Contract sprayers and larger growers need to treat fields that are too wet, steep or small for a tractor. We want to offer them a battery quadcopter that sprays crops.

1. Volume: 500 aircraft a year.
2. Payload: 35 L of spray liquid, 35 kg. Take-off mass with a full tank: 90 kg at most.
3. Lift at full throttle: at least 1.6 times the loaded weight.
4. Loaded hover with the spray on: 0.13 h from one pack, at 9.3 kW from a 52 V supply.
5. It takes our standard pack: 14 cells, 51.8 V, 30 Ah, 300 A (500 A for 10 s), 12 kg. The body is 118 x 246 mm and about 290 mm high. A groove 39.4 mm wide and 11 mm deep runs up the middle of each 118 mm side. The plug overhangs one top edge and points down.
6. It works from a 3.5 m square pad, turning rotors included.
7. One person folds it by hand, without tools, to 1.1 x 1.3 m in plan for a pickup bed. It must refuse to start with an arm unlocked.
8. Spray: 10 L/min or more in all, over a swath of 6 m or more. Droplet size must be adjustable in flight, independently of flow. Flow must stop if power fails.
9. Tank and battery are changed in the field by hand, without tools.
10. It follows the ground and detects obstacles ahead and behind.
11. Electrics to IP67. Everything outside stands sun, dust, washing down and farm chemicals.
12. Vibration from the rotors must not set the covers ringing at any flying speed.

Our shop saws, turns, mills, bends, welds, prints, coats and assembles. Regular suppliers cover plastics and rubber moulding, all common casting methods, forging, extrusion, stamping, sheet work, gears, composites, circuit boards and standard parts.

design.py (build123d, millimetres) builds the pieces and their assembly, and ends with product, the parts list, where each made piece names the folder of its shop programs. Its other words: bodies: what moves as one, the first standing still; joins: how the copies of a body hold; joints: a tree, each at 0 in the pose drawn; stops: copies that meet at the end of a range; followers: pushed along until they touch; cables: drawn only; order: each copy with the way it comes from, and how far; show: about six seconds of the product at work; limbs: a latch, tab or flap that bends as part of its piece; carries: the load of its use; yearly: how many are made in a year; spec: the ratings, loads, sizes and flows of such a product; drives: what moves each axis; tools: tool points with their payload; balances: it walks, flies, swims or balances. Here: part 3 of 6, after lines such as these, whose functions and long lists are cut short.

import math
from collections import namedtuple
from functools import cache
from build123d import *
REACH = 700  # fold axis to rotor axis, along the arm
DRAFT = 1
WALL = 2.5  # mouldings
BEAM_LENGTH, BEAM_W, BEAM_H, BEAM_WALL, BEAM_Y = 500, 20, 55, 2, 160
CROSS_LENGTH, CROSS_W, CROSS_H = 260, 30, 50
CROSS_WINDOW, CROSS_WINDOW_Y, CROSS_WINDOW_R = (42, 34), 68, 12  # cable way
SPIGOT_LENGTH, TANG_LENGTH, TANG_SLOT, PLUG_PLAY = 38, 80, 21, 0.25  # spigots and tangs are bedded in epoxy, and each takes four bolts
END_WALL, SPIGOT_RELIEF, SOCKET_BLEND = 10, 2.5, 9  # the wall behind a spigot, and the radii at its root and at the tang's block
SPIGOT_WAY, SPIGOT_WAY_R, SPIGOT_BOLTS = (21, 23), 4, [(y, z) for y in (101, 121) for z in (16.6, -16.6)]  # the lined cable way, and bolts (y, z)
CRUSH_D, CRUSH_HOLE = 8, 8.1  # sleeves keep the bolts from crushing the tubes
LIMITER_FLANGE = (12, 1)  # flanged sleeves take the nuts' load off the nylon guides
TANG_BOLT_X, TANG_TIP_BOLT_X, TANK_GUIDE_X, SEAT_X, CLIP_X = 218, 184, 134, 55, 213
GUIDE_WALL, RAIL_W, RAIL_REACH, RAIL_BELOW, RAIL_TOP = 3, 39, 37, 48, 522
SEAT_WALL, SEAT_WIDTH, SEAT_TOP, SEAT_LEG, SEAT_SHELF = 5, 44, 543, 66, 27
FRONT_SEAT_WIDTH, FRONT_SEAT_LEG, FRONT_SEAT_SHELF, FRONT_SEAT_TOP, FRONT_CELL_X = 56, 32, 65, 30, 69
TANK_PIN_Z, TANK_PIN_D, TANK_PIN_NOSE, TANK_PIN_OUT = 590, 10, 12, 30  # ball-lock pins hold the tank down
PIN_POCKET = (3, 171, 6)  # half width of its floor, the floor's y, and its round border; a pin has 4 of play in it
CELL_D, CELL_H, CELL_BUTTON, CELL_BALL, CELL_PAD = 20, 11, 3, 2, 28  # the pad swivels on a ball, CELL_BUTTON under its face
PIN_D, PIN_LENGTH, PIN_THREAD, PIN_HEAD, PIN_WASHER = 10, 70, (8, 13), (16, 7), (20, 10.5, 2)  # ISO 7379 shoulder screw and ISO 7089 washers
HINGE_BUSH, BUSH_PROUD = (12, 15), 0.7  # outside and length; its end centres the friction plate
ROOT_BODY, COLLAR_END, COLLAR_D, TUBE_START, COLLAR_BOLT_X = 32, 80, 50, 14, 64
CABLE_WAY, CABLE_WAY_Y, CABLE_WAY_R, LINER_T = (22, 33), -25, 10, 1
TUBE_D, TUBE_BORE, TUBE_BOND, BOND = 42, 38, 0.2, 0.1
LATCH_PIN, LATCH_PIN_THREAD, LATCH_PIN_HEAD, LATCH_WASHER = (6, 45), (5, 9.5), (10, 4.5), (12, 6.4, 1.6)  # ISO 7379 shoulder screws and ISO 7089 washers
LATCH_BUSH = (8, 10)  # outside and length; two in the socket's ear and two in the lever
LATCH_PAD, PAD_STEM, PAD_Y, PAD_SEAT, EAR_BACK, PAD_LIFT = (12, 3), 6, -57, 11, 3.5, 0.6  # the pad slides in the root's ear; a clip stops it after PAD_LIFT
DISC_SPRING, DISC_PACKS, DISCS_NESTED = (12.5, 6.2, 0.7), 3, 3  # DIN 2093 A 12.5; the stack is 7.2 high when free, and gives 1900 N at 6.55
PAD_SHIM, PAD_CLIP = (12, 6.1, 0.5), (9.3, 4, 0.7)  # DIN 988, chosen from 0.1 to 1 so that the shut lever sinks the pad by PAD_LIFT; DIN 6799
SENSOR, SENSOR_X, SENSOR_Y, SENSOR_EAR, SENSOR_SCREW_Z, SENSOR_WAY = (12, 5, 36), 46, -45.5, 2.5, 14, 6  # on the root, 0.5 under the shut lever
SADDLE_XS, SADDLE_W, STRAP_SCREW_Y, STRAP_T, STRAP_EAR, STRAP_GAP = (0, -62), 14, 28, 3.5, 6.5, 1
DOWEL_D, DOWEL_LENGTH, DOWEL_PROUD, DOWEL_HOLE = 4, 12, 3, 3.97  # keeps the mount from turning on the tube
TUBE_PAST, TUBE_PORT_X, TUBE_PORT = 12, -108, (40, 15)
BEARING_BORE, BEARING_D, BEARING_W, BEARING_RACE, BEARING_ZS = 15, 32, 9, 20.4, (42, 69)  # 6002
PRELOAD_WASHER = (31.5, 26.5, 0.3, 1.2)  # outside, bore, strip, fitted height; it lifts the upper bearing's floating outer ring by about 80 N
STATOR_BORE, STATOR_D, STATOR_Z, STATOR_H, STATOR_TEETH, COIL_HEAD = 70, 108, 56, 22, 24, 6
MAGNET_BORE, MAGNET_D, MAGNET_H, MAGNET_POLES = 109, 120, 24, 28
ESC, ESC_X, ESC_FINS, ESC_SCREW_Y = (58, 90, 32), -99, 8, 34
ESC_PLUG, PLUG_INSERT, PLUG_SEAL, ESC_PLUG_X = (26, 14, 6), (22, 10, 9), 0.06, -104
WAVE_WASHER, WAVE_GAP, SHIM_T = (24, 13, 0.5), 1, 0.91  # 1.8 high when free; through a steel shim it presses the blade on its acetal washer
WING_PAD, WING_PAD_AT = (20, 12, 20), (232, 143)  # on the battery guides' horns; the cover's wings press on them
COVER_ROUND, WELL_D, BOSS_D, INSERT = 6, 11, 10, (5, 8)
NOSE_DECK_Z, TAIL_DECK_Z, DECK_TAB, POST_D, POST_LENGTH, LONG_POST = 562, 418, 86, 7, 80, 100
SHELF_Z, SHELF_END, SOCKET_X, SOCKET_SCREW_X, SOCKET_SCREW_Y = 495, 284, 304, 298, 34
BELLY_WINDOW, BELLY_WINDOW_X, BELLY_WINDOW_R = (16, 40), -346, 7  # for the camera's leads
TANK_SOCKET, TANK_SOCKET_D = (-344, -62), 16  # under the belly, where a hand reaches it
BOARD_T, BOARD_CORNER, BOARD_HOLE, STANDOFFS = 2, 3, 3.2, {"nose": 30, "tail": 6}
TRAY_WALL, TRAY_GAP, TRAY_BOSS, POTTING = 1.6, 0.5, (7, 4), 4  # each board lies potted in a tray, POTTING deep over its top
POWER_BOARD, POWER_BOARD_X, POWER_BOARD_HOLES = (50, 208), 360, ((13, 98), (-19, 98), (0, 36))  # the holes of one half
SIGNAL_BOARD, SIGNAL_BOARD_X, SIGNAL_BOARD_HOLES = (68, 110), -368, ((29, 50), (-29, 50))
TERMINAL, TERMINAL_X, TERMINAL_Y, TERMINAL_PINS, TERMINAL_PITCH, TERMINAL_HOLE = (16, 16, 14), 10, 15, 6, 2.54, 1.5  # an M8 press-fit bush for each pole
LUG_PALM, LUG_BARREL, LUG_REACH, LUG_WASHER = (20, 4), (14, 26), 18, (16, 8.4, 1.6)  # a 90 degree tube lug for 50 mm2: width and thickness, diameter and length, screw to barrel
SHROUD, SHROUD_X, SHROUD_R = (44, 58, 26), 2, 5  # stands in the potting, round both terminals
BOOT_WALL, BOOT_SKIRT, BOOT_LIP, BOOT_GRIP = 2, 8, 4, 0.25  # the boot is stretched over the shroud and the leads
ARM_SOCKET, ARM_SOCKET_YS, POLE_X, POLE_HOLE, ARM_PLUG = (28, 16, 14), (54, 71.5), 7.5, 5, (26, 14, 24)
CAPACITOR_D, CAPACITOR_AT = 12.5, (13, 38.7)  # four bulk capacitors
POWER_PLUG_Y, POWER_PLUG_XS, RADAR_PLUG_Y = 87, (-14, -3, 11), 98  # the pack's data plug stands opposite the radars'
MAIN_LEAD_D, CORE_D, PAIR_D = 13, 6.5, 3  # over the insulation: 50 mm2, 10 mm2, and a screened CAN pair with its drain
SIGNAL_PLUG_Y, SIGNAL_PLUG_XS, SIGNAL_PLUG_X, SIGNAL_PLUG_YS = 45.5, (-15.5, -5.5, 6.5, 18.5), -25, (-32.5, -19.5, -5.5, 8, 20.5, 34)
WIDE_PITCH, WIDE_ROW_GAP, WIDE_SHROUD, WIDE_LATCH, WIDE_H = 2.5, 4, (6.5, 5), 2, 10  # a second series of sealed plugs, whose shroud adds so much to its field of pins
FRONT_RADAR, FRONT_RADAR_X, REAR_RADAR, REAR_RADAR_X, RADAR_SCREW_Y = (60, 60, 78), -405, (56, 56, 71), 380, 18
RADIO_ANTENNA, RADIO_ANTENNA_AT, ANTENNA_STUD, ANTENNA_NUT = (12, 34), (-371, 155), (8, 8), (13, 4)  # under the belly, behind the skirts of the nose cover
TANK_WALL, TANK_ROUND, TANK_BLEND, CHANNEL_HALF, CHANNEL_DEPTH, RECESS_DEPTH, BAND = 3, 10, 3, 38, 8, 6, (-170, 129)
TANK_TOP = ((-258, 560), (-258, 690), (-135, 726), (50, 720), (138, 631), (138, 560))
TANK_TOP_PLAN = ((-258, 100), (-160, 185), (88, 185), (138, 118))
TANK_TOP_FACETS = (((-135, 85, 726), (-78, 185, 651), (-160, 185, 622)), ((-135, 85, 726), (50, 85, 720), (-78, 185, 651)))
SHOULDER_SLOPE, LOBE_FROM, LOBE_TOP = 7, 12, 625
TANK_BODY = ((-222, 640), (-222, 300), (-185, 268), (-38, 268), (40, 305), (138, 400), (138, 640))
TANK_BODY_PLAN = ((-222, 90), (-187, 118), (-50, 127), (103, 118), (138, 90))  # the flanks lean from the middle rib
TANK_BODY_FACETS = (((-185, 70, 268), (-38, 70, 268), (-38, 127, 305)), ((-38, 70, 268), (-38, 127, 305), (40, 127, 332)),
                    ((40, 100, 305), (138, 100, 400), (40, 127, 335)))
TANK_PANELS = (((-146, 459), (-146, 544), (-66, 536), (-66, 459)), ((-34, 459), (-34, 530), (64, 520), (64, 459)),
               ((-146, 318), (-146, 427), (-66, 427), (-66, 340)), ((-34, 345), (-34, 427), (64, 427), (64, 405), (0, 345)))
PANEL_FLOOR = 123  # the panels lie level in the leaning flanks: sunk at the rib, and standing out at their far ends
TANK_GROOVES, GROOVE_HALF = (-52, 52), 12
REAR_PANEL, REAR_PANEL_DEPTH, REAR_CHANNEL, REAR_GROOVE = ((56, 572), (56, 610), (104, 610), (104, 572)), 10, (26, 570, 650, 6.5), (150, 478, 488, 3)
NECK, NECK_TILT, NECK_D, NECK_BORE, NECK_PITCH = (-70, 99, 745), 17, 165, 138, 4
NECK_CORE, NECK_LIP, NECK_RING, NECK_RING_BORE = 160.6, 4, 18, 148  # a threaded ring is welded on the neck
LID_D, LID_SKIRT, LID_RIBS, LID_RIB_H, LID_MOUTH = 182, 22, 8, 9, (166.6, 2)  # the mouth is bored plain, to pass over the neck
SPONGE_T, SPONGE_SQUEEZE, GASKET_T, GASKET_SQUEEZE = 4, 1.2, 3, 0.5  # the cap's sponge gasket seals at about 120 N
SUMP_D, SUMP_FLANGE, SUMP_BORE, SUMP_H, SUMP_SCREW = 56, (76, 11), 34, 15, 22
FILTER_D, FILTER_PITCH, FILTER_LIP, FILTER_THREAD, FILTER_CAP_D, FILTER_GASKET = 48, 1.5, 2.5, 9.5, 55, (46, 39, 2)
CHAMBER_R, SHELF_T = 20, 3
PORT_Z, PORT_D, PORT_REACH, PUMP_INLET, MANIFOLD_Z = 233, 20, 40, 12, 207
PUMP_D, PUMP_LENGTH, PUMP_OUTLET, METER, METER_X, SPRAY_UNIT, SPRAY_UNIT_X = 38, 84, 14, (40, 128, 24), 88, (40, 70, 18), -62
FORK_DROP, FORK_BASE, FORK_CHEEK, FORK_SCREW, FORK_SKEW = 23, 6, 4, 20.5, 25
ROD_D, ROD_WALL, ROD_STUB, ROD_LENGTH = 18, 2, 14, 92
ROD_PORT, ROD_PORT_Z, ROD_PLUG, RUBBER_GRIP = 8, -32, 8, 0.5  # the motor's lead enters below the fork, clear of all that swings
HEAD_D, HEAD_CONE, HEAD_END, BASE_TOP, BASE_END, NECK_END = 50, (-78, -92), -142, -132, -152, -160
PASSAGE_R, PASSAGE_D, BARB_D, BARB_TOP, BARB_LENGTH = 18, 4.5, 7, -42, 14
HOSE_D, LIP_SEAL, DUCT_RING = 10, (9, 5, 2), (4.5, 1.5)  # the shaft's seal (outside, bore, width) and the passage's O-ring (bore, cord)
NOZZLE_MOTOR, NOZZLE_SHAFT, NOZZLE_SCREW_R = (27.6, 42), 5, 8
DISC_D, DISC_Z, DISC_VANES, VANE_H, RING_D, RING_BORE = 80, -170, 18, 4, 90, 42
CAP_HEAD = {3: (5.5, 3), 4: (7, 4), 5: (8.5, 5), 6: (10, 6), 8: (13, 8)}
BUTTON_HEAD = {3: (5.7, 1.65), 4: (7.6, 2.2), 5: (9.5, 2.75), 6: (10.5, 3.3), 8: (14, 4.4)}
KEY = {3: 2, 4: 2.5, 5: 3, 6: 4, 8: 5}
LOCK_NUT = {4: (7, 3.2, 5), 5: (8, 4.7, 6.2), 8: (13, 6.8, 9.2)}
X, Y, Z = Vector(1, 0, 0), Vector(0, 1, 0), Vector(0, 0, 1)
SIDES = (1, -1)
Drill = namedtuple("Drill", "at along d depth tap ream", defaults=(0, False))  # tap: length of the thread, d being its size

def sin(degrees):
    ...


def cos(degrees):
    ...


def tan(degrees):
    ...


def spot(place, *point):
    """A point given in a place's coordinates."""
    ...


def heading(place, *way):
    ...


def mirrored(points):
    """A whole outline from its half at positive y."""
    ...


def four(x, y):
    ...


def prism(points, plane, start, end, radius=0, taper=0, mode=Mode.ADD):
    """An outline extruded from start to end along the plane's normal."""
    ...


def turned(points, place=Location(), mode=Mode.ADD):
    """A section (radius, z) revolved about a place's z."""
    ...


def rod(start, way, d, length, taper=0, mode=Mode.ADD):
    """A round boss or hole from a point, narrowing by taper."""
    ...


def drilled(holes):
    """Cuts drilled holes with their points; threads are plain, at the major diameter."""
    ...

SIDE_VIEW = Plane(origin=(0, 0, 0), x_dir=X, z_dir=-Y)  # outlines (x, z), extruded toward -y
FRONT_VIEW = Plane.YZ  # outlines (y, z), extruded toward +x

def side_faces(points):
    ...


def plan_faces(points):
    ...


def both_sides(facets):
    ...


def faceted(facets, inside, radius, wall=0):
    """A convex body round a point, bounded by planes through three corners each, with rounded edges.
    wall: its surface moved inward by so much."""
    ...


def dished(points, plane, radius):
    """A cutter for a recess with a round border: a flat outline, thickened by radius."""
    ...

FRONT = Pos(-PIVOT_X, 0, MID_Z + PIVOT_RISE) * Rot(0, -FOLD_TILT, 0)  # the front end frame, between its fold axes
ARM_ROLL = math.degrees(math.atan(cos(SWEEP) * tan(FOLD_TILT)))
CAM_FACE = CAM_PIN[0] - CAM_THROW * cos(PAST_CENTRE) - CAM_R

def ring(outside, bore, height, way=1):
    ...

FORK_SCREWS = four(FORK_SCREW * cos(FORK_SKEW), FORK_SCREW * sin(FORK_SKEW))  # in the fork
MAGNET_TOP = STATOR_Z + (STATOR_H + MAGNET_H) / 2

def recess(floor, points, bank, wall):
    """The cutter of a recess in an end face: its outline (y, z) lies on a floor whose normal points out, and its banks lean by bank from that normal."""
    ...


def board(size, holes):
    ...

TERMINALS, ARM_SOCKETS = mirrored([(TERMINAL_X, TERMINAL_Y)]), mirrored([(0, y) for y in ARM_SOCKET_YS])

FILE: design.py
# Headers of the wide series: x, y, angle, rows, pins in a row
SIGNAL_HEADERS = {"radio": (SIGNAL_PLUG_XS[1], SIGNAL_PLUG_Y, 0, 1, 4), "standby": (SIGNAL_PLUG_X, SIGNAL_PLUG_YS[2], 0, 1, 5), "flight controller": (SIGNAL_PLUG_X, SIGNAL_PLUG_YS[3], 0, 2, 3),
                  "front radar": (SIGNAL_PLUG_X, SIGNAL_PLUG_YS[4], 0, 1, 4), "camera": (SIGNAL_PLUG_X, SIGNAL_PLUG_YS[5], 0, 1, 4)}
POWER_HEADERS = {"rear radars": (0, RADAR_PLUG_Y, -90, 1, 4), "pack data": (0, -RADAR_PLUG_Y, 90, 1, 3)}


def header_size(rows, pins):
    """A wide header's shroud; its latch stands out on the left."""
    return WIDE_ROW_GAP * (rows - 1) + WIDE_SHROUD[0], WIDE_PITCH * (pins - 1) + WIDE_SHROUD[1]


def make_power_board():
    with BuildPart() as pcb:
        add(board(POWER_BOARD, POWER_BOARD_HOLES))
        with BuildSketch():
            with Locations(TERMINALS), GridLocations(TERMINAL_PITCH, TERMINAL_PITCH, TERMINAL_PINS, TERMINAL_PINS):
                Circle(TERMINAL_HOLE / 2)
            with Locations(ARM_SOCKETS), GridLocations(2 * POLE_X, 1, 2, 1):
                Circle(POLE_HOLE / 2)
        extrude(amount=BOARD_T, mode=Mode.SUBTRACT)
    return pcb.part


def make_signal_board():
    return board(SIGNAL_BOARD, SIGNAL_BOARD_HOLES)


TRAY_FLOOR = -TRAY_BOSS[1] - TRAY_WALL  # trays and potting are drawn from the board's underside
TRAY_RIM = BOARD_T + POTTING + 1


def tray_body(size, grow, z0, z1, mode=Mode.ADD):
    with BuildSketch(Plane.XY.offset(z0), mode=Mode.PRIVATE) as plan:
        RectangleRounded(size[0] + 2 * grow, size[1] + 2 * grow, BOARD_CORNER + grow)
    extrude(plan.sketch, z1 - z0, taper=-DRAFT, mode=mode)


def tray(size, holes):
    with BuildPart() as box:
        tray_body(size, TRAY_GAP + TRAY_WALL, TRAY_FLOOR, TRAY_RIM)
        tray_body(size, TRAY_GAP, -TRAY_BOSS[1], TRAY_RIM, Mode.SUBTRACT)
        for x, y in mirrored(holes):
            rod((x, y, -TRAY_BOSS[1]), Z, *TRAY_BOSS, DRAFT)
            rod((x, y, 0), -Z, BOARD_HOLE + 0.2, -TRAY_FLOOR, DRAFT, Mode.SUBTRACT)
    return box.part


def make_power_tray():
    return tray(POWER_BOARD, POWER_BOARD_HOLES)


def make_signal_tray():
    return tray(SIGNAL_BOARD, SIGNAL_BOARD_HOLES)


def potting(size, holes, headers):
    """Poured round the board, with a well for each screw; only the sealed sockets, the terminals and the cans stand out."""
    with BuildPart() as resin:
        tray_body(size, TRAY_GAP, -TRAY_BOSS[1], BOARD_T + POTTING)
        block((*size, BOARD_T), 0, BOARD_CORNER, mode=Mode.SUBTRACT)
        for x, y in mirrored(holes):
            rod((x, y, -TRAY_BOSS[1]), Z, *TRAY_BOSS, DRAFT, Mode.SUBTRACT)
            rod((x, y, BOARD_T), Z, BUTTON_HEAD[3][0] + 0.8, POTTING, mode=Mode.SUBTRACT)
        for x, y, angle, rows, pins in headers.values():
            across, along = header_size(rows, pins)
            with Locations(Pos(x, y, BOARD_T) * Rot(0, 0, angle) * Pos(-WIDE_LATCH / 2, 0)):
                Box(across + WIDE_LATCH, along, WIDE_H, align=(Align.CENTER, Align.CENTER, Align.MIN), mode=Mode.SUBTRACT)
    return resin.part


def make_power_potting():
    with BuildPart() as resin:
        add(potting(POWER_BOARD, POWER_BOARD_HOLES, POWER_HEADERS))
        with Locations((0, 0, BOARD_T)):
            add(shroud_body(0, 0, SHROUD[2]), mode=Mode.SUBTRACT)
        for at in ARM_SOCKETS:
            block(ARM_SOCKET, BOARD_T, 3, at, Mode.SUBTRACT)
        for x, y in four(*CAPACITOR_AT):
            rod((x, y, BOARD_T), Z, CAPACITOR_D, POTTING, mode=Mode.SUBTRACT)
    return resin.part


def shroud_body(grow, z0, z1, taper=-DRAFT):
    """The shroud's outline at a height over the board, grown by so much, and carried on to another height."""
    grow += z0 * tan(DRAFT)
    with BuildPart(mode=Mode.PRIVATE) as body:
        block_plan = [(SHROUD_X + way * (SHROUD[0] / 2 + grow), SHROUD[1] / 2 + grow) for way in SIDES]
        prism(mirrored(block_plan), Plane.XY, z0, z1, SHROUD_R + grow, taper)
    return body.part


def make_terminal_shroud():
    """A cup with a wall between the poles. Its floor lies on the board, round the terminals, and the potting seals its foot."""
    with BuildPart() as cup:
        add(shroud_body(0, 0, SHROUD[2]))
        add(shroud_body(-TRAY_WALL, TRAY_WALL, SHROUD[2]), mode=Mode.SUBTRACT)
        prism(mirrored([(SHROUD_X + way * (SHROUD[0] - TRAY_WALL) / 2, 1) for way in SIDES]), Plane.XY, 0, SHROUD[2], taper=DRAFT / 2 + 0.1)
        for at in TERMINALS:
            block((TERMINAL[0] + 0.5, TERMINAL[1] + 0.5, TRAY_WALL), 0, 1, at, Mode.SUBTRACT)
    return cup.part


LUG_TOP = TERMINAL[2] + LUG_PALM[1] + LUG_BARREL[1]


def make_main_boot():
    """Threaded on the two leads before their lugs are crimped, and drawn down over the shroud once the screws are tight."""
    rim, barrel, lead = SHROUD[2], LUG_BARREL[0] / 2, MAIN_LEAD_D / 2 - BOOT_GRIP
    with BuildPart() as boot:
        add(shroud_body(BOOT_WALL + 0.2, rim - BOOT_SKIRT, rim + BOOT_WALL, DRAFT))
        add(shroud_body(-BOOT_GRIP, rim - BOOT_SKIRT, rim, DRAFT / 2), mode=Mode.SUBTRACT)
        for x, y in TERMINALS:
            axis = Pos(x - LUG_REACH, y, 0)
            turned([(0, rim), (barrel + BOOT_WALL + 0.6, rim), (barrel + BOOT_WALL, LUG_TOP), (lead + BOOT_WALL - 0.5, LUG_TOP + BOOT_LIP), (0, LUG_TOP + BOOT_LIP)], axis)
            turned([(0, rim), (barrel + 0.5, rim), (barrel + 0.1, LUG_TOP), (lead + 0.1, LUG_TOP + 1), (lead, LUG_TOP + BOOT_LIP), (0, LUG_TOP + BOOT_LIP)], axis, Mode.SUBTRACT)
    return boot.part


# ======== Tank
NECK_PLACE = Pos(NECK) * Rot(-NECK_TILT, 0, 0)
SUMP_Z = min(z for _, z in TANK_BODY) - SUMP_H
SUMP = Pos(NECK[0], 0, 0)
FRONT_CELL = FRONT * Pos(FRONT_CELL_X, 0, FRONT_SEAT_TOP)
LOBE_Z = SEAT_TOP + CELL_H


def creases(body, angle):
    """The edges at which faces meet by more than an angle, from nose to tail."""
    normals = {}
    for face in body.faces():
        for edge in face.edges():
            if edge.length > 0.001:
                normals.setdefault(edge, []).append(face.normal_at(edge @ 0.5))
    return sorted((edge for edge, pair in normals.items() if pair[0].get_angle(pair[-1]) > angle), key=lambda edge: [round(v, 1) for v in edge @ 0.5])


def tank_body(wall):
    """The tank's outside, or that moved in by wall: two shoulders with a channel between them, over a body that hangs between the beams."""
    button = spot(FRONT_CELL, 0, 0, CELL_H - CELL_BUTTON) + Vector(sin(SHOULDER_SLOPE), 0, cos(SHOULDER_SLOPE)) * CELL_BUTTON
    underside = side_faces([(button.X, button.Z), (button.X + 100, button.Z - 100 * tan(SHOULDER_SLOPE))])
    plan, top = both_sides(plan_faces(TANK_TOP_PLAN)), side_faces(TANK_TOP)
    sunk = [(x + inward, z - CHANNEL_DEPTH) for (x, z), inward in zip(TANK_TOP, (3, 3, 0, 0, -CHANNEL_DEPTH, -CHANNEL_DEPTH))]
    rear = TANK_TOP[-1][0]
    with BuildPart(mode=Mode.PRIVATE) as body:
        for side in SIDES:
            bank = plan_faces([(0, side * CHANNEL_HALF), (1, side * CHANNEL_HALF)])
            add(faceted(top + plan + both_sides(TANK_TOP_FACETS) + underside + bank, (-50, side * 100, 650), TANK_ROUND, wall))
        add(faceted(side_faces(sunk) + underside + both_sides(plan_faces([(0, 70), (1, 70)])), (-50, 0, 650), TANK_ROUND, wall))
        lobe = [(LOBE_FROM, LOBE_TOP), (LOBE_FROM, LOBE_Z), (rear, LOBE_Z), (rear, LOBE_TOP), (LOBE_FROM, LOBE_TOP)]
        add(faceted(side_faces(lobe) + plan, (60, 0, 590), TANK_ROUND, wall))
        band = [(BAND[0], LOBE_TOP + 10), (BAND[0], LOBE_Z), (LOBE_FROM + 30, LOBE_Z), (LOBE_FROM + 30, LOBE_TOP + 10), (BAND[0], LOBE_TOP + 10)]
        add(faceted(side_faces(band) + both_sides(plan_faces([(0, BAND[1]), (1, BAND[1])])), (-50, 0, 590), TANK_ROUND, wall))
        add(faceted(side_faces([*TANK_BODY[:-1], (rear, LOBE_TOP - 20), TANK_BODY[0]]) + both_sides(plan_faces(TANK_BODY_PLAN)) + both_sides(TANK_BODY_FACETS), (-50, 0, 450), TANK_ROUND, wall))
        fillet(creases(body, 3), TANK_BLEND + wall)
        turned([(0, -85), (NECK_D / 2 - wall, -85), (NECK_D / 2 - wall, -NECK_RING - wall, 5 - wall), (0, -NECK_RING - wall)], NECK_PLACE)
        fillet(creases(body, 40), TANK_BLEND + wall)
        for points in TANK_PANELS:
            cutter = dished(points, SIDE_VIEW.offset(PANEL_FLOOR + TANK_ROUND), TANK_ROUND + wall)
            add([cutter, cutter.mirror(Plane.XZ)], mode=Mode.SUBTRACT)
            pad = dished(points, SIDE_VIEW.offset(PANEL_FLOOR - 0.2 - TANK_ROUND - 30), TANK_ROUND - wall)
            add([pad, pad.mirror(Plane.XZ)])
        for y in TANK_GROOVES:
            groove = [(y - GROOVE_HALF, 325), (y + GROOVE_HALF, 325), (y + GROOVE_HALF, 560), (y - GROOVE_HALF, 560)]
            add(dished(groove, FRONT_VIEW.offset(TANK_BODY[0][0] + RECESS_DEPTH - TANK_ROUND - 30), TANK_ROUND + wall), mode=Mode.SUBTRACT)
        panel = recess(FRONT_VIEW.offset(rear - REAR_PANEL_DEPTH), REAR_PANEL, 45, wall)
        add([panel, panel.mirror(Plane.XZ)], mode=Mode.SUBTRACT)
        for half, low, high, depth in (REAR_CHANNEL, REAR_GROOVE):
            add(dished([(-half, low), (half, low), (half, high), (-half, high)], FRONT_VIEW.offset(rear - depth + TANK_ROUND), TANK_ROUND + wall), mode=Mode.SUBTRACT)
        half, floor, border = PIN_POCKET
        (x0, x1), (z0, z1) = ((middle - half, middle + half) for middle in (SEAT_X, TANK_PIN_Z))
        pocket = dished([(x0, z0), (x1, z0), (x1, z1), (x0, z1)], SIDE_VIEW.offset(floor + border), border + wall)
        add([pocket, pocket.mirror(Plane.XZ)], mode=Mode.SUBTRACT)
    return body.part


def make_tank():
    with BuildPart() as tank:
        add(tank_body(0))
        add(tank_body(TANK_WALL), mode=Mode.SUBTRACT)
        rod(spot(NECK_PLACE, 0, 0, 1 - NECK_RING), heading(NECK_PLACE, 0, 0, -1), NECK_BORE, TANK_WALL + 2, mode=Mode.SUBTRACT)
        rod(spot(SUMP, 0, 0, SUMP_Z + SUMP_H - 1), Z, SUMP_BORE, TANK_WALL + 2, mode=Mode.SUBTRACT)
    return tank.part


def nipple_section(d, core, lip, length):
    """From the sealing face: a plain lip, then the thread."""
    return [(core / 2 - 0.8, 0), (core / 2 - 0.3, -0.5), (core / 2 - 0.3, -lip), (d / 2, -lip - 1), (d / 2, -length)]


FILLER_RING = (NECK_D, NECK_CORE, NECK_LIP, NECK_RING)


def make_filler_ring():
    """A threaded ring that is spin-welded to the tank."""
    with BuildPart() as fitting:
        turned([(NECK_RING_BORE / 2, 0), *nipple_section(*FILLER_RING), (NECK_RING_BORE / 2, -NECK_RING)])
    return fitting.part


SUMP_SCREWS = four(SUMP_SCREW, SUMP_SCREW)
SUMP_OUTSIDE = ((SUMP_FLANGE[0] / 2 - 0.5, 0), (SUMP_FLANGE[0] / 2, 0.5), (SUMP_FLANGE[0] / 2, SUMP_FLANGE[1]), (SUMP_D / 2, SUMP_FLANGE[1]), (SUMP_D / 2, SUMP_H))


def sump_ring_holes():
    return [Drill((x, y, 0), Z, INSERT[0], SUMP_FLANGE[1] + 1) for x, y in SUMP_SCREWS]


def make_sump_ring():
    """A flange with four inserts, spin-welded under the tank; the welder stops with them square to the tank."""
    with BuildPart() as fitting:
        turned([(SUMP_BORE / 2, 0), *SUMP_OUTSIDE, (SUMP_BORE / 2, SUMP_H)])
        drilled(sump_ring_holes())
    return fitting.part


LID_ROOF = SPONGE_T - SPONGE_SQUEEZE
LID_DOME, VENT_D, VENT_BOSS = 7, 12, 6
LID_RIM, LID_THREAD_END = LID_ROOF - LID_SKIRT, 0.4 - NECK_LIP


def tank_cap_holes():
    return [Drill((0, 0, LID_ROOF + 3 + LID_DOME), -Z, VENT_D, VENT_BOSS + 3, VENT_BOSS + 2)]


def make_tank_cap(machined=True):
    """M165 x 4 thread, with ribs to turn it by and a boss for the vent (M12 x 1)."""
    r, core, top = NECK_D / 2, NECK_CORE / 2, LID_ROOF + 3
    with BuildPart() as cap:
        turned([(5.3, top + LID_DOME - VENT_BOSS), (9, top + LID_DOME - VENT_BOSS), (9.5, LID_ROOF + LID_DOME), (56, LID_ROOF + LID_DOME), (62, LID_ROOF), (core - 0.1, LID_ROOF), (core + 0.08, LID_RIM + LID_MOUTH[1]),
                (LID_MOUTH[0] / 2, LID_RIM + LID_MOUTH[1]), (LID_MOUTH[0] / 2 + 0.3, LID_RIM), (LID_D / 2 - 2, LID_RIM), (LID_D / 2 - 2.2, LID_RIM + 3), (r + 3, LID_RIM + 3.5), (r + 2.4, top, 2), (63.5, top), (57.5, top + LID_DOME), (5.2, top + LID_DOME)])
        for k in range(LID_RIBS):
            with BuildPart(mode=Mode.PRIVATE) as rib:
                prism([(30, -1.8), (LID_D / 2 + 3, -1.8), (LID_D / 2 + 3, 1.8), (30, 1.8)], Plane(Rot(0, 0, 360 * (k + 0.5) / LID_RIBS)), LID_ROOF - LID_SKIRT, top + LID_RIB_H + 3, radius=1.2, taper=0.8)
                turned([(0, -LID_SKIRT), (r + 1, -LID_SKIRT), (r + 1, top - 1), (62.5, top - 1), (56.5, top + LID_DOME - 1), (0, top + LID_DOME - 1)], mode=Mode.SUBTRACT)
            add(rib.part)
        if machined:
            rod((0, 0, LID_RIM), Z, NECK_D, LID_THREAD_END - LID_RIM, mode=Mode.SUBTRACT)
            drilled(tank_cap_holes())
    return cap.part


CAP_GASKET = (161, NECK_RING_BORE + 1, SPONGE_T)  # a little wider than its seat, so that it stays in the cap
SUMP_GASKET = (52, 2 * CHAMBER_R, GASKET_T)


def make_cap_gasket():
    return ring(*CAP_GASKET)


def make_sump_gasket():
    return ring(*SUMP_GASKET)


def make_filter_gasket():
    return ring(*FILTER_GASKET)


SUMP_SEAT = SUMP_Z - GASKET_T + GASKET_SQUEEZE
METER_SCREWS, SPRAY_UNIT_SCREWS = [(METER_X, side * 12) for side in SIDES], [(SPRAY_UNIT_X, side * 12) for side in SIDES]


GAUGE_D, GAUGE_BOSS, PROBE_D, CUP_FOOT = 10, 8, 8, CHAMBER_R - 0.5  # the probe passes the 8.9 core of its thread
FILTER_FLOOR = MANIFOLD_Z - FILTER_GASKET[2] + GASKET_SQUEEZE
FILTER_CAP_Z, FILTER_CAP_RIM, FILTER_CORE = FILTER_FLOOR - SHELF_T, MANIFOLD_Z + FILTER_THREAD - 0.5, FILTER_D - 1.08 * FILTER_PITCH
FILTER_THREAD_END = MANIFOLD_Z + 1  # a plain lip seals on the gasket
GAUGE_Z = FILTER_FLOOR - GAUGE_BOSS


def manifold_cup(wall):
    """The outside of the filter's chamber or, with a wall, its room."""
    lip = [(FILTER_CORE / 2 - 0.2, MANIFOLD_Z), (FILTER_CORE / 2 - 0.15, MANIFOLD_Z + FILTER_LIP), (FILTER_D / 2, MANIFOLD_Z + FILTER_LIP + 1)]
    side = [(CUP_FOOT, MANIFOLD_Z), (CHAMBER_R, SUMP_SEAT)] if wall else [*lip, (FILTER_D / 2 + 0.5, SUMP_SEAT)]
    turned([(0, MANIFOLD_Z), *side, (0, SUMP_SEAT)])


def manifold_body(wall):
    """The sump's cup with two pump ports, or its room."""
    with BuildPart(mode=Mode.PRIVATE) as body:
        manifold_cup(wall)
        for side in SIDES:  # outside narrowing, inside widening toward the mouth
            rod((0, side * PORT_REACH, PORT_Z), -Y * side, PORT_D + 6 - 2.6 * wall, PORT_REACH - 10, 0.55 if wall else -0.55)
    return body.part


def outlet_manifold_holes():
    return [Drill((0, side * PORT_REACH, PORT_Z), -Y * side, PORT_D, PUMP_INLET + 6, PUMP_INLET + 2.5) for side in SIDES]


def make_outlet_manifold(machined=True):
    """Bolted under the sump, down to four stops that set the gasket's squeeze. It takes a pump on each side (M20 x 1.5) and the filter's cap (M48 x 1.5) below,
    and carries meter and spray controller on a shelf."""
    wide, seat = SUMP_SCREW + 7, SUMP_GASKET[0] / 2 + 0.3
    with BuildPart() as manifold:
        add(manifold_body(0))
        prism(mirrored([(SPRAY_UNIT_X - 10, 20), (-wide, wide + 1), (wide, wide + 1), (METER_X + 10, 20)]), Plane.XY, SUMP_SEAT - SHELF_T, SUMP_SEAT, radius=6)
        for x0, x1, z0, z1 in ((SUMP_FLANGE[0] / 2 + 2, METER_X + 4, SUMP_SEAT, SUMP_SEAT + 11), (CHAMBER_R + 2, METER_X - METER[0] / 2 - 2, SUMP_SEAT - SHELF_T, SUMP_SEAT - 19)):
            prism([(x0, -1.4), (x1, -1.4), (x1, 1.4), (x0, 1.4)], Plane.XY, z0, z1, taper=1.5)
        turned([(seat, SUMP_SEAT), (seat + 2, SUMP_SEAT), (seat + 1.8, SUMP_Z), (seat + 0.2, SUMP_Z)])
        for x, y in SUMP_SCREWS:
            rod((x, y, SUMP_SEAT), Z, 8.5, SUMP_Z - SUMP_SEAT, 3)
            rod((x, y, SUMP_Z), -Z, 4.6, SUMP_Z - SUMP_SEAT + SHELF_T, DRAFT, Mode.SUBTRACT)
        add(manifold_body(3), mode=Mode.SUBTRACT)
        for x, y in METER_SCREWS + SPRAY_UNIT_SCREWS:
            rod((x, y, SUMP_SEAT), -Z, 4.5, SHELF_T, mode=Mode.SUBTRACT)
        if machined:
            turned([(FILTER_D / 2, MANIFOLD_Z), (FILTER_D, MANIFOLD_Z), (FILTER_D, MANIFOLD_Z + FILTER_THREAD), (FILTER_D / 2, MANIFOLD_Z + FILTER_THREAD)], mode=Mode.SUBTRACT)
            drilled(outlet_manifold_holes())
    return manifold.part


def filter_cap_holes():
    return [Drill((0, 0, GAUGE_Z), Z, GAUGE_D, GAUGE_BOSS + 3, GAUGE_BOSS + 2)]


def make_filter_cap(machined=True):
    """Comes off by hand, and the filter with it. It carries the level probe (M10 x 1)."""
    r, core, lean = FILTER_CAP_D / 2, FILTER_CORE / 2, (FILTER_CAP_RIM - FILTER_FLOOR) / 2 * tan(0.6)
    with BuildPart() as cap:
        turned([(0, FILTER_CAP_Z), (r - 0.3, FILTER_CAP_Z, 1.5), (r, FILTER_CAP_RIM), (core + lean, FILTER_CAP_RIM), (core - lean, FILTER_FLOOR), (0, FILTER_FLOOR)])
        for k in range(LID_RIBS):
            prism([(r - 1.5, -1.3), (r + 3, -1.3), (r + 3, 1.3), (r - 1.5, 1.3)], Plane(Rot(0, 0, 360 * (k + 0.5) / LID_RIBS)), FILTER_CAP_RIM, FILTER_CAP_Z + 2, radius=0.9, taper=DRAFT)
        rod((0, 0, GAUGE_Z), Z, 17, FILTER_CAP_Z - GAUGE_Z, -2)
        rod((0, 0, GAUGE_Z), Z, GAUGE_D - 1.5, GAUGE_BOSS, -DRAFT, Mode.SUBTRACT)
        if machined:
            rod((0, 0, FILTER_CAP_RIM), -Z, FILTER_D, FILTER_CAP_RIM - FILTER_THREAD_END, mode=Mode.SUBTRACT)
            drilled(filter_cap_holes())
    return cap.part


# ======== Spray rods and nozzles
FORK_UNDER, FORK_HALF = FORK_DROP - FORK_BASE, ROD_D / 2 + FORK_CHEEK
FORK_PLATE, FORK_CHEEKS = (2 * FORK_SCREW + 10, 2 * FORK_HALF, 6), (-ROD_D / 2 - 5, ROD_D / 2 + 1)


def spray_fork_holes():
    return [Drill((x, y, FORK_DROP), -Z, 4.5, FORK_BASE + 1) for x, y in FORK_SCREWS]


def fork_pivot_holes():
    return [Drill((0, -FORK_HALF, 0), Y, 5.1, 2 * FORK_HALF + 2, ream=True)]


def make_spray_fork():
    """Two cheeks under a base; the block between them stops the rod when it hangs and when it is folded."""
    r = ROD_D / 2
    with BuildPart() as fork:
        with BuildSketch(Plane.XY.offset(FORK_UNDER)):
            RectangleRounded(*FORK_PLATE)
        extrude(amount=FORK_BASE)
        prism(mirrored([(x, FORK_HALF) for x in FORK_CHEEKS]), Plane.XY, -r, FORK_UNDER)
        prism([(-r, -r, 3.5), (3 * r, -r), (3 * r, r), (-r, r, 3.5)], Plane.XY, r, FORK_UNDER, mode=Mode.SUBTRACT)
        prism([(-3 * r, -r), (3 * r, -r), (3 * r, r), (-3 * r, r)], Plane.XY, -r, r, mode=Mode.SUBTRACT)
        drilled(spray_fork_holes() + fork_pivot_holes())
    return fork.part


def spray_rod_holes():
    return [Drill((0, -ROD_D / 2, 0), Y, 5.1, ROD_D + 2, ream=True), Drill((ROD_D / 2, 0, ROD_PORT_Z), -X, ROD_PORT, ROD_WALL + 3)]


def make_spray_rod():
    with BuildPart() as tube:
        with BuildSketch(Plane.XY.offset(ROD_STUB)):
            Circle(ROD_D / 2)
            Circle(ROD_D / 2 - ROD_WALL, mode=Mode.SUBTRACT)
        extrude(amount=-ROD_LENGTH)
        drilled(spray_rod_holes())
    return tube.part


ROD_END = ROD_STUB - ROD_LENGTH
HEAD_BORE, HEAD_SCREW_Z = HEAD_D / 2 - WALL, (BASE_TOP + HEAD_END) / 2


def nozzle_housing_holes():
    return [Drill((side * HEAD_D / 2, 0, HEAD_SCREW_Z), -X * side, 3.2, WALL + 1) for side in SIDES]

def make_nozzle_housing(machined=True):
    """A socket for the rod over a bell for the motor; the liquid runs down a passage in its wall."""
    r, seat, mouth = HEAD_D / 2, ROD_D / 2 + BOND, ROD_END + 20
    fall = (HEAD_CONE[1] - HEAD_END) * tan(DRAFT)
    with BuildPart() as housing:
        turned([(4, ROD_END), (seat, ROD_END), (seat + 0.2, mouth), (seat + 1.7, mouth), (seat + 2.1, HEAD_CONE[0]), (r - fall, HEAD_CONE[1], 6), (r, HEAD_END),
                (HEAD_BORE, HEAD_END), (HEAD_BORE - fall, HEAD_CONE[1] - 1, 3.5), (seat + 0.5, ROD_END - WALL), (4, ROD_END - WALL)])
        with BuildPart(mode=Mode.PRIVATE) as duct:
            prism([(-3.6, PASSAGE_R - 3.6, 3.5), (3.6, PASSAGE_R - 3.6, 3.5), (3.6, r), (-3.6, r)], Plane.XY, BASE_TOP, ROD_END, taper=-0.6)
            turned([(0, ROD_END - 1), (seat + 1.3, ROD_END - 1), (r - fall - 1.6, HEAD_CONE[1] - 0.5), (r - 1.2, HEAD_END), (0, HEAD_END)], mode=Mode.INTERSECT)
        add(duct.part)
        rod((0, PASSAGE_R, BARB_TOP), -Z, BARB_D, BARB_TOP - HEAD_CONE[1] - 2, -0.6)
        prism(mirrored([(seat + 1.2, 1), (PASSAGE_R, 1)]), Plane(Rot(0, 0, 90)), mouth, HEAD_CONE[0] - 4, taper=-DRAFT)  # stays the barb
        prism([(-1.5, r - 2), (1.5, r - 2), (1.5, r + 7), (-1.5, r + 7)], Plane.XY, HEAD_END, HEAD_CONE[1] - 6, radius=1, taper=DRAFT)
        half = (BARB_TOP - BASE_TOP) / 2
        turned([(0, -half), (PASSAGE_D / 2 + 0.3, -half), (PASSAGE_D / 2 - 0.15, 0), (PASSAGE_D / 2 + 0.3, half), (0, half)], Pos(0, PASSAGE_R, BASE_TOP + half), Mode.SUBTRACT)
        if machined:
            drilled(nozzle_housing_holes())
    return housing.part


SPIGOT_R = HEAD_BORE - 0.25
BASE_OUTSIDE = ((12.5, NECK_END), (13, NECK_END + 0.5), (13, BASE_END), (HEAD_D / 2 - 3.5, BASE_END), (HEAD_D / 2, BASE_END + 4), (HEAD_D / 2, HEAD_END), (SPIGOT_R, HEAD_END), (SPIGOT_R, BASE_TOP - 0.5), (SPIGOT_R - 0.5, BASE_TOP))
BASE_BORE = ((11.5, NECK_END), (11.5, BASE_TOP - 8), (NOZZLE_SHAFT / 2 + 0.25, BASE_TOP - 8), (NOZZLE_SHAFT / 2 + 0.25, BASE_TOP - LIP_SEAL[2]),
             (LIP_SEAL[0] / 2, BASE_TOP - LIP_SEAL[2]), (LIP_SEAL[0] / 2, BASE_TOP))
DUCT_SEAL = (7.5, 1.15)  # counterbore for the passage's O-ring


def nozzle_base_holes():
    holes = [Drill((side * NOZZLE_SCREW_R, 0, BASE_TOP), -Z, 3.4, 9) for side in SIDES]
    holes += [Drill((0, PASSAGE_R, BASE_TOP), -Z, PASSAGE_D, BASE_TOP - BASE_END + 1)]
    return holes + [Drill((side * SPIGOT_R, 0, HEAD_SCREW_Z), -X * side, 3, 8, 6.5) for side in SIDES]


def make_nozzle_base():
    """It carries the motor, and passes the motor's heat to the liquid and the air."""
    with BuildPart() as base:
        turned([*BASE_OUTSIDE, *reversed(BASE_BORE)])
        rod((0, PASSAGE_R, BASE_TOP), -Z, *DUCT_SEAL, mode=Mode.SUBTRACT)
        drilled(nozzle_base_holes())
    return base.part


SHAFT_FLAT, DISC_HUB_TOP = NOZZLE_SHAFT / 2 - 0.5, DISC_Z + 9


def make_spray_disc():
    """Liquid falls into the middle and is flung out between the vanes."""
    with BuildPart() as disc:
        turned([(1.7, DISC_Z), (1.7, DISC_Z - 2), (DISC_D / 2 - 2, DISC_Z - 2), (DISC_D / 2, DISC_Z - 0.8), (DISC_D / 2, DISC_Z)])
        rod((0, 0, DISC_Z), Z, 10, DISC_HUB_TOP - DISC_Z, DRAFT)
        with BuildSketch(Plane.XY.offset(DISC_Z)):
            with PolarLocations((RING_BORE + DISC_D) / 4, DISC_VANES):
                RectangleRounded((DISC_D - RING_BORE) / 2 - 2, 1.6, 0.6)
        extrude(amount=VANE_H, taper=2)
        with BuildSketch(Plane.XY.offset(DISC_Z)):
            Circle(NOZZLE_SHAFT / 2 + 0.05)
            with Locations((SHAFT_FLAT + 0.05, 0)):
                Rectangle(2, NOZZLE_SHAFT, align=(Align.MIN, Align.CENTER), mode=Mode.SUBTRACT)
        extrude(amount=DISC_HUB_TOP - DISC_Z, taper=-0.55, mode=Mode.SUBTRACT)
    return disc.part


def make_disc_ring():
    """Welded on the vanes; its lip centres it between their inner ends."""
    z = DISC_Z + VANE_H
    with BuildPart() as cover_ring:
        turned([(RING_BORE / 2 - 0.2, z - 1), (RING_BORE / 2 + 0.9, z - 1), (RING_BORE / 2 + 1, z), (DISC_D / 2, z), (RING_D / 2, z - 2), (RING_D / 2, z - 0.8), (DISC_D / 2, z + 2), (RING_BORE / 2 + 2, z + 2), (RING_BORE / 2 + 1.5, z + 5), (RING_BORE / 2 + 0.2, z + 5)])
    return cover_ring.part


# ======== Bought pieces
def hexagon(across, z0, z1, mode=Mode.ADD):
    r = across / 2 / cos(30)
    return prism([(r * cos(60 * k), r * sin(60 * k)) for k in range(6)], Plane.XY, z0, z1, mode=mode)


def block(size, z=0, radius=3, at=(0, 0), mode=Mode.ADD):
    """A box with round upright edges, standing on z."""
    corners = [(at[0] + a * size[0] / 2, at[1] + b * size[1] / 2) for a, b in ((-1, -1), (1, -1), (1, 1), (-1, 1))]
    return prism(corners, Plane.XY, z, z + size[2], radius=radius, mode=mode)


def tapped(holes):
    """Plain holes at the threads' size, a little deeper than the threads."""
    for hole in holes:
        rod(hole.at, hole.along, hole.d, hole.depth, mode=Mode.SUBTRACT)


@cache
def make_screw(standard, d, length):
    head, high = (CAP_HEAD if standard == "ISO4762" else BUTTON_HEAD)[d]
    crown = [(head / 2, high - 0.1 * d), (head / 2 - 0.08 * d, high)] if standard == "ISO4762" else [(head / 2, 0.15 * high), (head * 0.45, 0.4 * high), (head * 0.2, high)]
    with BuildPart() as screw:
        turned([(0, -length), (d / 2 - 0.4, -length), (d / 2, -length + 0.4), (d / 2, 0), (head / 2, 0), *crown, (0, high)])
        hexagon(KEY[d], 0.45 * high, high, Mode.SUBTRACT)
    return screw.part


@cache
def make_lock_nut(d):
    across, flats, high = LOCK_NUT[d]
    with BuildPart() as nut:
        hexagon(across, 0, flats)
        rod((0, 0, flats), Z, across * 0.94, high - flats, 18)
        rod((0, 0, 0), Z, d, high, mode=Mode.SUBTRACT)
    return nut.part


def make_beam_sleeve():
    return ring(CRUSH_D, 5.3, BEAM_W - BEAM_WALL, -1)


def make_deck_sleeve():
    return ring(CRUSH_D, 5.3, CROSS_W - BEAM_WALL, -1)


def make_guide_sleeve():
    with BuildPart() as sleeve:
        rod((0, 0, 0), Z, CRUSH_D, GUIDE_WALL)
        rod((0, 0, GUIDE_WALL), Z, *LIMITER_FLANGE)
        rod((0, 0, 0), Z, 5.3, GUIDE_WALL + LIMITER_FLANGE[1], mode=Mode.SUBTRACT)
    return sleeve.part


def shoulder_screw(d, length, thread_size, head, key):
    """Its ground shoulder carries the joint; only the nut is on the thread."""
    r, tip = d / 2 - 0.02, -length - thread_size[1]
    with BuildPart() as pin:
        turned([(0, tip), (thread_size[0] / 2 - 0.6, tip), (thread_size[0] / 2, tip + 0.6), (thread_size[0] / 2, -length), (r - 0.4, -length), (r, 0.4 - length), (r, 0),
                (head[0] / 2, 0), (head[0] / 2, head[1], 0.8), (0, head[1])])
        hexagon(key, 0.45 * head[1], head[1], Mode.SUBTRACT)
    return pin.part


def make_hinge_bolt():
    return shoulder_screw(PIN_D, PIN_LENGTH, PIN_THREAD, PIN_HEAD, KEY[PIN_THREAD[0]])


def make_latch_bolt():
    return shoulder_screw(*LATCH_PIN, LATCH_PIN_THREAD, LATCH_PIN_HEAD, KEY[LATCH_PIN_THREAD[0]])


def make_hinge_bush():
    return ring(HINGE_BUSH[0], PIN_D, HINGE_BUSH[1], -1)


def make_latch_bush():
    return ring(LATCH_BUSH[0], LATCH_PIN[0], LATCH_BUSH[1], -1)


SPRING_FOOT, SPRING_HEAD, CLIP_FOOT = PAD_SEAT + PAD_SHIM[2], CAM_FACE - LATCH_PAD[1], EAR_BACK - PAD_LIFT - PAD_CLIP[2]  # along the arm, with the lever shut


def make_latch_pad():
    """A headed pin with a groove for its clip; z runs along the arm from the fold axis."""
    r, groove, top = PAD_STEM / 2 - 0.025, PAD_CLIP[1] / 2, CLIP_FOOT + PAD_CLIP[2] + 0.04
    with BuildPart() as button:
        turned([(0, CLIP_FOOT - 1.2), (r - 0.4, CLIP_FOOT - 1.2), (r, CLIP_FOOT - 0.8), (r, CLIP_FOOT), (groove, CLIP_FOOT), (groove, top), (r, top), (r, SPRING_HEAD),
                (LATCH_PAD[0] / 2, SPRING_HEAD), (LATCH_PAD[0] / 2, CAM_FACE, 0.4), (0, CAM_FACE)])
    return button.part


def make_latch_spring():
    """Packs of nested discs that face each other in turn, as the shut lever squeezes them. The discs are drawn as one"""
    outer, inner, thick = DISC_SPRING[0] / 2, DISC_SPRING[1] / 2, DISCS_NESTED * DISC_SPRING[2]
    pack, land = (SPRING_HEAD - SPRING_FOOT) / DISC_PACKS, 0.5
    with BuildPart() as stack:
        for n in range(DISC_PACKS):
            (low, high), z = ((inner, outer), (outer, inner))[n % 2], n * pack
            step = math.copysign(land, high - low)
            turned([(low, z), (low + step, z), (high, z + pack - thick), (high, z + pack), (high - step, z + pack), (low, z + thick)])
    return stack.part


def make_pad_clip():
    with BuildPart() as clip:
        add(ring(*PAD_CLIP))
        block((PAD_CLIP[0], 3.34, PAD_CLIP[2]), 0, 0, (PAD_CLIP[0] / 2, 0), Mode.SUBTRACT)
    return clip.part


def liner(way, radius, length):
    with BuildPart() as sleeve:
        block((*way, length), 0, radius)
        block((way[0] + 3, way[1] + 3, LINER_T), -LINER_T, radius + 1.5)
        block((way[0] - 2 * LINER_T, way[1] - 2 * LINER_T, length + LINER_T), -LINER_T, radius - LINER_T, mode=Mode.SUBTRACT)
    return sleeve.part


def make_root_liner():
    return liner(CABLE_WAY, CABLE_WAY_R, TUBE_START)


def make_spigot_liner():
    return liner(SPIGOT_WAY, SPIGOT_WAY_R, SPIGOT_LENGTH + END_WALL)


def make_wing_pad():
    with BuildPart() as pad:
        block(WING_PAD, 0, 2)
    return pad.part


def make_cable_bush():
    return ring(ROD_PORT + RUBBER_GRIP, 5.5, ROD_WALL + 1, -1)


def make_rod_plug():
    with BuildPart() as plug:
        rod((0, 0, 0), -Z, ROD_D - 2 * ROD_WALL + RUBBER_GRIP, ROD_PLUG)
        rod((0, 0, -1.5), -Z, ROD_D - 2 * ROD_WALL - 3, ROD_PLUG, mode=Mode.SUBTRACT)
    return plug.part


def make_standoff(unit):
    return ring(4.2, 3, STANDOFFS[unit])


def make_main_terminal():
    """Its pins are pressed into the board's plated holes."""
    with BuildPart() as terminal:
        block(TERMINAL, 0, 1)
        with BuildSketch():
            with GridLocations(TERMINAL_PITCH, TERMINAL_PITCH, TERMINAL_PINS, TERMINAL_PINS):
                Circle(TERMINAL_HOLE / 2 + 0.03)
        extrude(amount=-BOARD_T)
        tapped(BOUGHT_HOLES["Main terminal"])
    return terminal.part


def make_main_lug():
    """Drawn about its screw, from the terminal's top; the lead is crimped in its barrel."""
    wide, thick = LUG_PALM
    with BuildPart() as lug:
        length = wide / 2 + LUG_REACH + LUG_BARREL[0] / 2 + 0.5
        block((length, wide, thick), 0, 7, ((wide - length) / 2, 0))
        rod((-LUG_REACH, 0, thick), Z, *LUG_BARREL)
        rod((-LUG_REACH, 0, thick + LUG_BARREL[1]), -Z, 10, LUG_BARREL[1] - 4, mode=Mode.SUBTRACT)
        rod((0, 0, 0), Z, LUG_WASHER[1], thick, mode=Mode.SUBTRACT)
    return lug.part


def make_arm_socket():
    """Its two power pins are soldered into the board; the three signal pins are left out"""
    with BuildPart() as socket:
        block(ARM_SOCKET, 0, 3)
        for side in SIDES:
            rod((side * POLE_X, 0, 0), -Z, POLE_HOLE - 0.2, BOARD_T)
        block(PLUG_INSERT, ARM_SOCKET[2] - PLUG_INSERT[2], 2, mode=Mode.SUBTRACT)
    return socket.part


def make_arm_plug():
    """An angled plug: its crimped contacts are clicked in once the cores have been pulled through the frame. The latch is left out"""
    with BuildPart() as plug:
        block(ARM_PLUG, 0, 3)
        block((PLUG_INSERT[0] + PLUG_SEAL, PLUG_INSERT[1] + PLUG_SEAL, PLUG_INSERT[2]), -PLUG_INSERT[2], 2)
    return plug.part


def make_radio_antenna():
    """Drawn from the belly's underside."""
    r, length = RADIO_ANTENNA[0] / 2, RADIO_ANTENNA[1]
    with BuildPart() as antenna:
        turned([(0, 0), (r, 0), (r, -6), (r - 1.5, -length, 3), (0, -length)])
        rod((0, 0, 0), Z, *ANTENNA_STUD)
    return antenna.part


def make_antenna_nut():
    with BuildPart() as nut:
        hexagon(ANTENNA_NUT[0], 0, ANTENNA_NUT[1])
        rod((0, 0, 0), Z, ANTENNA_STUD[0], ANTENNA_NUT[1], mode=Mode.SUBTRACT)
    return nut.part


SOCKET_NOSE, SOCKET_BACK, SOCKET_NUT, TANK_PLUG = 14, 12, (20, 3), (20, 5, 19, 50)  # the plug: its ring's diameter and ends, and its far end


def make_tank_socket():
    """Drawn from the belly's underside."""
    with BuildPart() as socket:
        hexagon(SOCKET_NUT[0], WALL, WALL + 4)
        rod((0, 0, SOCKET_BACK), -Z, TANK_SOCKET_D, SOCKET_BACK + SOCKET_NOSE)
    return socket.part


def make_tank_socket_nut():
    with BuildPart() as nut:
        hexagon(SOCKET_NUT[0], -SOCKET_NUT[1], 0)
        rod((0, 0, 0), -Z, TANK_SOCKET_D, SOCKET_NUT[1], mode=Mode.SUBTRACT)
    return nut.part


def make_tank_plug():
    r, (top, ring_end, end) = TANK_PLUG[0] / 2, (-z for z in TANK_PLUG[1:])
    with BuildPart() as plug:
        turned([(TANK_SOCKET_D / 2, top), (r, top, 1), (r, ring_end, 1), (r - 2, ring_end), (r - 2, end + 10), (4, end), (0, end), (0, -SOCKET_NOSE - 0.5), (TANK_SOCKET_D / 2, -SOCKET_NOSE - 0.5)])
    return plug.part


POST_STUD = 6


def make_cover_post(length=POST_LENGTH):
    with BuildPart() as post:
        hexagon(POST_D, 0, length)
        rod((0, 0, length), Z, 4, POST_STUD)
        tapped(BOUGHT_HOLES["Cover post"])
    return post.part


def make_long_cover_post():
    return make_cover_post(LONG_POST)


def make_insert():
    return ring(INSERT[0], 4, INSERT[1], -1)


def make_o_ring(bore, cord):
    with BuildPart() as seal:
        Torus((bore + cord) / 2, cord / 2)
    return seal.part


def grommet(size, radius, wall):
    with BuildPart() as rim:
        for grow, z0, z1 in ((0, 0, wall), (2.5, wall, wall + 1.5), (1, -1.2, 0)):
            block((size[0] + 2 * grow, size[1] + 2 * grow, z1 - z0), z0, radius + grow)
        block((size[0] - 3, size[1] - 3, 8), -2, radius - 1.5, mode=Mode.SUBTRACT)
    return rim.part


def make_grommet():
    return grommet(CROSS_WINDOW, CROSS_WINDOW_R, BEAM_WALL)


def make_belly_grommet():
    return grommet(BELLY_WINDOW, BELLY_WINDOW_R, WALL)


def wave_washer(outside, bore, strip, fitted):
    """Bowed across its diameter, and drawn 0.1 into each of the faces that it presses apart."""
    r, low, high = outside / 2, -0.1, fitted + 0.1 - strip
    with BuildPart() as washer:
        with BuildSketch(SIDE_VIEW):
            with BuildLine():
                for z in (0, strip):
                    ThreePointArc((-r, high + z), (0, low + z), (r, high + z))
                for x in (-r, r):
                    Line((x, high), (x, high + strip))
            make_face()
        extrude(amount=r, both=True)
        turned([(bore / 2, -1), (r - 0.05, -1), (r - 0.05, fitted + 1), (bore / 2, fitted + 1)], mode=Mode.INTERSECT)
    return washer.part


def make_wave_washer():
    return wave_washer(*WAVE_WASHER, WAVE_GAP)


def make_preload_washer():
    return wave_washer(*PRELOAD_WASHER)


def make_mount_dowel():
    with BuildPart() as dowel:
        rod((0, 0, 0), Z, DOWEL_D, DOWEL_LENGTH)
        chamfer(dowel.edges().filter_by(GeomType.CIRCLE), 0.4)
    return dowel.part


def make_shaft_seal():
    return ring(*LIP_SEAL, -1)


def make_hose_clip():
    """An ear clamp, drawn with the end of the hose that it squeezes"""
    with BuildPart() as clip:
        rod((0, 0, 0), -Z, HOSE_D, BARB_LENGTH)
        rod((0, 0, -4), -Z, HOSE_D + 1, 6)
        block((4, 3, 6), -10, 0.8, (0, HOSE_D / 2 + 1.5))
        rod((0, 0, 0), -Z, BARB_D, BARB_LENGTH, mode=Mode.SUBTRACT)
    return clip.part


def arm_tube(side):
    """Roll-wrapped carbon tube, supplied cut and drilled: x from the fold axis. The cable's port faces the controller; the dowel's hole stands upright."""
    with BuildPart() as tube:
        with BuildSketch(Plane.YZ.offset(TUBE_START)):
            Circle(TUBE_D / 2)
            Circle(TUBE_BORE / 2, mode=Mode.SUBTRACT)
        extrude(amount=REACH + TUBE_PAST - TUBE_START)
        rod((COLLAR_BOLT_X, 0, -TUBE_D), Z, 5.1, 2 * TUBE_D, mode=Mode.SUBTRACT)
        rod((SENSOR_X, -TUBE_D, 0), Y, SENSOR_WAY, 2 * TUBE_D, mode=Mode.SUBTRACT)
        rod((REACH + SADDLE_XS[1], 0, 0), (0, -side * sin(ARM_ROLL), cos(ARM_ROLL)), DOWEL_D + 0.1, TUBE_D, mode=Mode.SUBTRACT)
        with BuildSketch():
            with Locations((REACH + TUBE_PORT_X, 0)):
                SlotOverall(*TUBE_PORT)
        extrude(amount=TUBE_D, mode=Mode.SUBTRACT)
    return tube.part


def make_arm_tube_right():
    return arm_tube(1)


def make_arm_tube_left():
    return arm_tube(-1)


def make_stator():
    """Its windings and the joints of its leads lie in resin, which fills the slots."""
    slot_root = STATOR_BORE / 2 + 5
    with BuildPart() as stator:
        with BuildSketch(Plane.XY.offset(STATOR_Z)):
            Circle(STATOR_D / 2)
            with PolarLocations(STATOR_D / 2, STATOR_TEETH, start_angle=180 / STATOR_TEETH):
                Rectangle(2 * (STATOR_D / 2 - slot_root), 1.5, mode=Mode.SUBTRACT)
            Circle(STATOR_BORE / 2, mode=Mode.SUBTRACT)
        extrude(amount=STATOR_H)
        with BuildSketch(Plane.XY.offset(STATOR_Z - COIL_HEAD)):
            Circle(STATOR_D / 2 - 2)
            Circle(slot_root - 1, mode=Mode.SUBTRACT)
        extrude(amount=STATOR_H + 2 * COIL_HEAD)
    return stator.part


def make_magnet_ring():
    with BuildPart() as magnets:
        with BuildSketch(Plane.XY.offset(MAGNET_TOP - MAGNET_H)):
            Circle(MAGNET_D / 2 - 0.04)
            Circle(MAGNET_BORE / 2, mode=Mode.SUBTRACT)
            with PolarLocations(MAGNET_BORE / 2, MAGNET_POLES):
                Rectangle(6, 2, mode=Mode.SUBTRACT)
        extrude(amount=MAGNET_H)
    return magnets.part


BALL_TRACK = (1, 3)


def make_bearing_inner():
    r, low, high = BEARING_RACE / 2, (BEARING_W - BALL_TRACK[1]) / 2, (BEARING_W + BALL_TRACK[1]) / 2
    with BuildPart() as race:
        turned([(BEARING_BORE / 2, 0), (r, 0), (r, low), (r - BALL_TRACK[0], low), (r - BALL_TRACK[0], high), (r, high), (r, BEARING_W), (BEARING_BORE / 2, BEARING_W)])
    return race.part


def make_bearing_outer():
    with BuildPart() as race:
        r, shield = BEARING_D / 2, BEARING_D / 2 - 2.7
        turned([(BEARING_RACE / 2 + 0.05, 0.3), (shield, 0.3), (shield, 0), (r, 0), (r, BEARING_W), (shield, BEARING_W), (shield, BEARING_W - 0.3), (BEARING_RACE / 2 + 0.05, BEARING_W - 0.3)])
        with Locations((0, 0, (BEARING_W - BALL_TRACK[1]) / 2 + 0.01)):
            add(ring(BEARING_RACE + 1, BEARING_RACE - 2 * BALL_TRACK[0] + 0.1, BALL_TRACK[1] - 0.02))
    return race.part


def thread_at(at, along, d, length):
    return Drill(at, along, d, length + 1, length)


BOUGHT_HOLES = {
    "Speed controller": [thread_at((0, side * ESC_SCREW_Y, 0), Z, 4, 8) for side in SIDES],
    "Main terminal": [thread_at((0, 0, TERMINAL[2]), -Z, 8, 12)],
    "Load cell": [Drill((0, 0, 0), Z, 4, 5.7, 5.5)],
    "Battery socket": [thread_at((SOCKET_SCREW_X - SOCKET_X, side * SOCKET_SCREW_Y, 0), Z, 5, 10) for side in SIDES],
    "Front radar": [*(thread_at((0, side * RADAR_SCREW_Y, 0), -Z, 4, 8) for side in SIDES), *(thread_at((side * 22, 0, -FRONT_RADAR[2]), Z, 3, 6) for side in SIDES)],
    "Rear radar": [*(thread_at((0, side * RADAR_SCREW_Y, 0), -Z, 4, 8) for side in SIDES), *(thread_at((20, side * 18, -REAR_RADAR[2]), Z, 4, 8) for side in SIDES)],
    "Cover post": [thread_at((0, 0, 0), Z, 4, 10)], "Long cover post": [thread_at((0, 0, 0), Z, 4, 10)],
    "Lamp": [thread_at((0, 0, 0), Z, 3, 5)],
    "Flow meter": [thread_at((0, y, 0), -Z, 4, 8) for _, y in METER_SCREWS],
    "Spray controller": [thread_at((10, y, 0), -Z, 4, 8) for _, y in SPRAY_UNIT_SCREWS],
    "Nozzle motor": [thread_at((side * NOZZLE_SCREW_R, 0, 0), Z, 3, 5) for side in SIDES],
    "Nozzle motor shaft": [thread_at((0, 0, DISC_Z - BASE_TOP), Z, 3, 7)],
}


def make_speed_controller():
    with BuildPart() as unit:
        block(ESC, 0, 6)
        for side in SIDES:
            prism([(-ESC[0] / 2 + 6, ESC[2]), (-ESC[0] / 2 + 10, ESC[2] + ESC_FINS, 4), (ESC[0] / 2 - 10, ESC[2] + ESC_FINS, 4), (ESC[0] / 2 - 6, ESC[2])], SIDE_VIEW, side * (ESC[1] / 2 - 7), side * ESC[1] / 2)
        with BuildSketch(Plane.XY.offset(ESC[2])):
            with GridLocations(6, 1, 9, 1):
                Rectangle(2, ESC[1] - 18)
        extrude(amount=ESC_FINS - 1)
        prism([(-30, 8), (30, 8), (34, 25), (-34, 25)], FRONT_VIEW, -ESC[0] / 2, -ESC[0] / 2 - 3, radius=3)
        tapped(BOUGHT_HOLES["Speed controller"])
        block(PLUG_INSERT, 0, 2, (ESC_PLUG_X - ESC_X, 0), Mode.SUBTRACT)
    return unit.part
